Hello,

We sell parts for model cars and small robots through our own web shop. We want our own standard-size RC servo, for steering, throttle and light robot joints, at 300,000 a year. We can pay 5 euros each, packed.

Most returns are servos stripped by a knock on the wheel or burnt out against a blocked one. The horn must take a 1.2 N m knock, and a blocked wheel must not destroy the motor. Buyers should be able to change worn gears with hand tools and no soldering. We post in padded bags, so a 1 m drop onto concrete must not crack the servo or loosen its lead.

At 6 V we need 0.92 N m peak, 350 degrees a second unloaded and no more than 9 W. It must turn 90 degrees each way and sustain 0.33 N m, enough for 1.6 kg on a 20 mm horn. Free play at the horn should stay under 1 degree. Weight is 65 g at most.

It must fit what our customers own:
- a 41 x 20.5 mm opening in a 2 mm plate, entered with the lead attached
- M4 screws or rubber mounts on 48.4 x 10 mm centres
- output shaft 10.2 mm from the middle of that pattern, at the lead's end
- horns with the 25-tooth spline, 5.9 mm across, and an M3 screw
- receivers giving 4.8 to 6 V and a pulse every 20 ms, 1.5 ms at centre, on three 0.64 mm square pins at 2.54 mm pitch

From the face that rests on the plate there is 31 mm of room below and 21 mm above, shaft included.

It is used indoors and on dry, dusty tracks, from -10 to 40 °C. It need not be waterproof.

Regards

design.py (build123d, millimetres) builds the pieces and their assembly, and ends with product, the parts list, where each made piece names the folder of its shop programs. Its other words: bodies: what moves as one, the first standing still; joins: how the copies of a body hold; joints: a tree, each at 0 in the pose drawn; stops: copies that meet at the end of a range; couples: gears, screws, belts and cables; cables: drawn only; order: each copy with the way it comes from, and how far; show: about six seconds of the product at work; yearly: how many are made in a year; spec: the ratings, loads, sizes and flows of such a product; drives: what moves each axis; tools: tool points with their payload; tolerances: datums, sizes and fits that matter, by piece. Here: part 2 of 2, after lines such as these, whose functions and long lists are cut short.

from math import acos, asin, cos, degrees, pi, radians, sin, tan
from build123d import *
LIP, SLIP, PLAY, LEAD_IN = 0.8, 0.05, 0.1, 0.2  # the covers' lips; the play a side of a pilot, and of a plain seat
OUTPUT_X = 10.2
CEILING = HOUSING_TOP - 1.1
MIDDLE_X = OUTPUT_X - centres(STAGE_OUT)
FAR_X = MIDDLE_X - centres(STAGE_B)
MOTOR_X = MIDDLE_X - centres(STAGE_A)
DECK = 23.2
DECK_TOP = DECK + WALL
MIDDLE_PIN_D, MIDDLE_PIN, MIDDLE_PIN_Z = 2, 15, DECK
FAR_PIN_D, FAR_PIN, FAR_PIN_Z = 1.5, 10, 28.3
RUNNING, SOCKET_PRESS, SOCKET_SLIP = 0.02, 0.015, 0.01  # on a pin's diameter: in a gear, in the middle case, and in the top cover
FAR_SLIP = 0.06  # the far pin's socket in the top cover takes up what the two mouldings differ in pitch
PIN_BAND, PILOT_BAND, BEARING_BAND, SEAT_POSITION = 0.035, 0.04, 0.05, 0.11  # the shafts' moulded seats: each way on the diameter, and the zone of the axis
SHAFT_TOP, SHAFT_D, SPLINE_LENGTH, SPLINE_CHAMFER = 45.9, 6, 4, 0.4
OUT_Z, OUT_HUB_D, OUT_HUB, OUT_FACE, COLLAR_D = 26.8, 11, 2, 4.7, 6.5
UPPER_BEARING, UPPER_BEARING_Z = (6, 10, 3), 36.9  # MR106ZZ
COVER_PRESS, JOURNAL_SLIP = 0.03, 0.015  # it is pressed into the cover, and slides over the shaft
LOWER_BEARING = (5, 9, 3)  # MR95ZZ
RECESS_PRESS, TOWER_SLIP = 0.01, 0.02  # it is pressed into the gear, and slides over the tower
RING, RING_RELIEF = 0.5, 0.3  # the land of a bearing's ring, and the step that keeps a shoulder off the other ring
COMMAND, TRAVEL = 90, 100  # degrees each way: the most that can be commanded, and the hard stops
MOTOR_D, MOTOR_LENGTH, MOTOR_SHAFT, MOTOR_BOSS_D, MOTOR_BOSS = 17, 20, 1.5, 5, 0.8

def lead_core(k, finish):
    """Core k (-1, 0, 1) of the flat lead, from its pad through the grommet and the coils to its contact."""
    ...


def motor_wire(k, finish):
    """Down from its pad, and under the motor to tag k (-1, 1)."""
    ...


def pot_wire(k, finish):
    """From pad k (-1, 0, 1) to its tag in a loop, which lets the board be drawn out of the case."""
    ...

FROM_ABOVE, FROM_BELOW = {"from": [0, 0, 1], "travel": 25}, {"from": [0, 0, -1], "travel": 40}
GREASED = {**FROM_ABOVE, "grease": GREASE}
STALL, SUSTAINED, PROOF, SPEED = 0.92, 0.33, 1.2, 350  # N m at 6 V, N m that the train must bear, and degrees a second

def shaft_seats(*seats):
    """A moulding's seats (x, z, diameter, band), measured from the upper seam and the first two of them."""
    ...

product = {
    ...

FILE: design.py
    "tools": [{"on": "Output gear-1", "at": [OUTPUT_X, 0, SHAFT_TOP], "payload_kg": 1.6}],
    # Rails: 4.8 to 6 V, 1.43 A at stall, from the receiver through the lead's red and brown cores to J1;
    #        3.3 V, 10 mA, from regulator U2, for controller U1 and the potentiometer.
    # Command: the orange core to J1, and through R1 to U1.
    # Motor: H-bridge Q1 to Q4 (it bears the motor's full 2.4 A), with interlocked level shifters Q5 and Q6, by two wires from J2.
    #        U1 reads its current at shunt R6, limits it, and after 2 s of stall falls back to the sustained current.
    # Potentiometer: three wires from J3, the wiper to U1's converter.
    # There is no brake, fuse or stop button: cutting the supply stops the servo. No wire crosses the joint.
    "cables": [
        lead_core(-1, "#8a5446 plastic"), lead_core(0, "#e03222 plastic"), lead_core(1, "#f59a32 plastic"),
        motor_wire(-1, "red plastic"), motor_wire(1, "black plastic"),
        pot_wire(-1, "black plastic"), pot_wire(0, "white plastic"), pot_wire(1, "red plastic"),
    ],
    "order": [
        {"put": ["Middle case-1"]},
        {"group": "motor", "steps": [{"put": ["Motor-1", "Motor shaft-1"]}, {"put": ["Motor pinion-1"], **FROM_ABOVE}]},
        {"put": ["@motor"], **FROM_BELOW},
        {"put": ["Motor screw-1", "Motor screw-2"], **FROM_ABOVE},
        {"put": ["Potentiometer-1", "Potentiometer shaft-1"], **FROM_BELOW},
        {"put": ["Potentiometer screw-1"], **FROM_BELOW},
        *[{"group": f"gear {gear}", "steps": [{"put": [f"Wheel {gear}-1"]}, {"put": [f"Pinion {gear}-1"], **way}]} for gear, way in zip("ABC", (FROM_ABOVE, FROM_ABOVE, FROM_BELOW))],
        {"put": ["Middle pin-1", "Far pin-1"], **FROM_ABOVE},
        {"put": ["@gear A"], **GREASED},
        {"put": ["@gear B"], **GREASED},
        {"group": "output", "steps": [
            {"put": ["Output gear-1"]},
            {"put": ["Stop pin-1"], **FROM_ABOVE},
            {"put": ["Drive insert-1"], **FROM_BELOW},
            {"put": ["Lower bearing outer ring-1", "Lower bearing inner ring-1"], **FROM_BELOW}]},
        {"put": ["@output"], **GREASED},  # with the potentiometer at neutral, and the stop pin midway between its lugs
        {"put": ["@gear C"], **GREASED},
        {"group": "cover", "steps": [{"put": ["Top cover-1"]}, {"put": ["Upper bearing outer ring-1", "Upper bearing inner ring-1"], **FROM_BELOW}]},
        {"put": ["@cover"], **FROM_ABOVE},
        {"put": ["Board-1"], **FROM_BELOW},
        {"put": ["Grommet-1"], **FROM_BELOW},
        {"put": ["Bottom cover-1"], **FROM_BELOW},
        {"put": [f"Case screw-{n}" for n in (1, 2, 3, 4)], **FROM_BELOW},
        {"put": ["Plug-1", "Plug contact-1", "Plug contact-2", "Plug contact-3"], **FROM_ABOVE},
        # On the test stand, the controller is told through the signal core where centre and both ends lie, and stores them with its clock's error
    ],
    "show": [
        {"move": {"output": COMMAND}, "seconds": 1.2},
        {"move": {"output": -COMMAND}, "seconds": 2},
        {"move": {"output": COMMAND / 2}, "seconds": 1.2},
        {"move": {"output": -COMMAND / 2}, "seconds": 0.9},
        {"move": {"output": 0}, "seconds": 0.7},
    ],
    # The shafts' seats are held closer than the rest of the mouldings; their steel is trimmed at try-out
    "tolerances": {
        "Middle case": shaft_seats((MIDDLE_X, DECK_TOP, MIDDLE_PIN_D - SOCKET_PRESS, PIN_BAND), (OUTPUT_X, OUT_Z + RING, LOWER_BEARING[0] - TOWER_SLIP, PILOT_BAND),
                                   (FAR_X, FAR_PIN_Z + RING, FAR_PIN_D - SOCKET_PRESS, PIN_BAND), (MOTOR_X, DECK + RING, MOTOR_BOSS_D + 2 * SLIP, PILOT_BAND)),
        "Top cover": shaft_seats((MIDDLE_X, CEILING, MIDDLE_PIN_D + SOCKET_SLIP, PIN_BAND), (OUTPUT_X, CEILING, UPPER_BEARING[1] - COVER_PRESS, BEARING_BAND),
                                 (FAR_X, CEILING, FAR_PIN_D + FAR_SLIP, PIN_BAND)),
    },
    "spec": {
        "grams": 55,
        "volts": 6,
        "watts": 9,
        "mates": [["Output gear-1", "M3"]],
        "loads": [{"joint": "output", "newton_metres": PROOF}],
    },
}
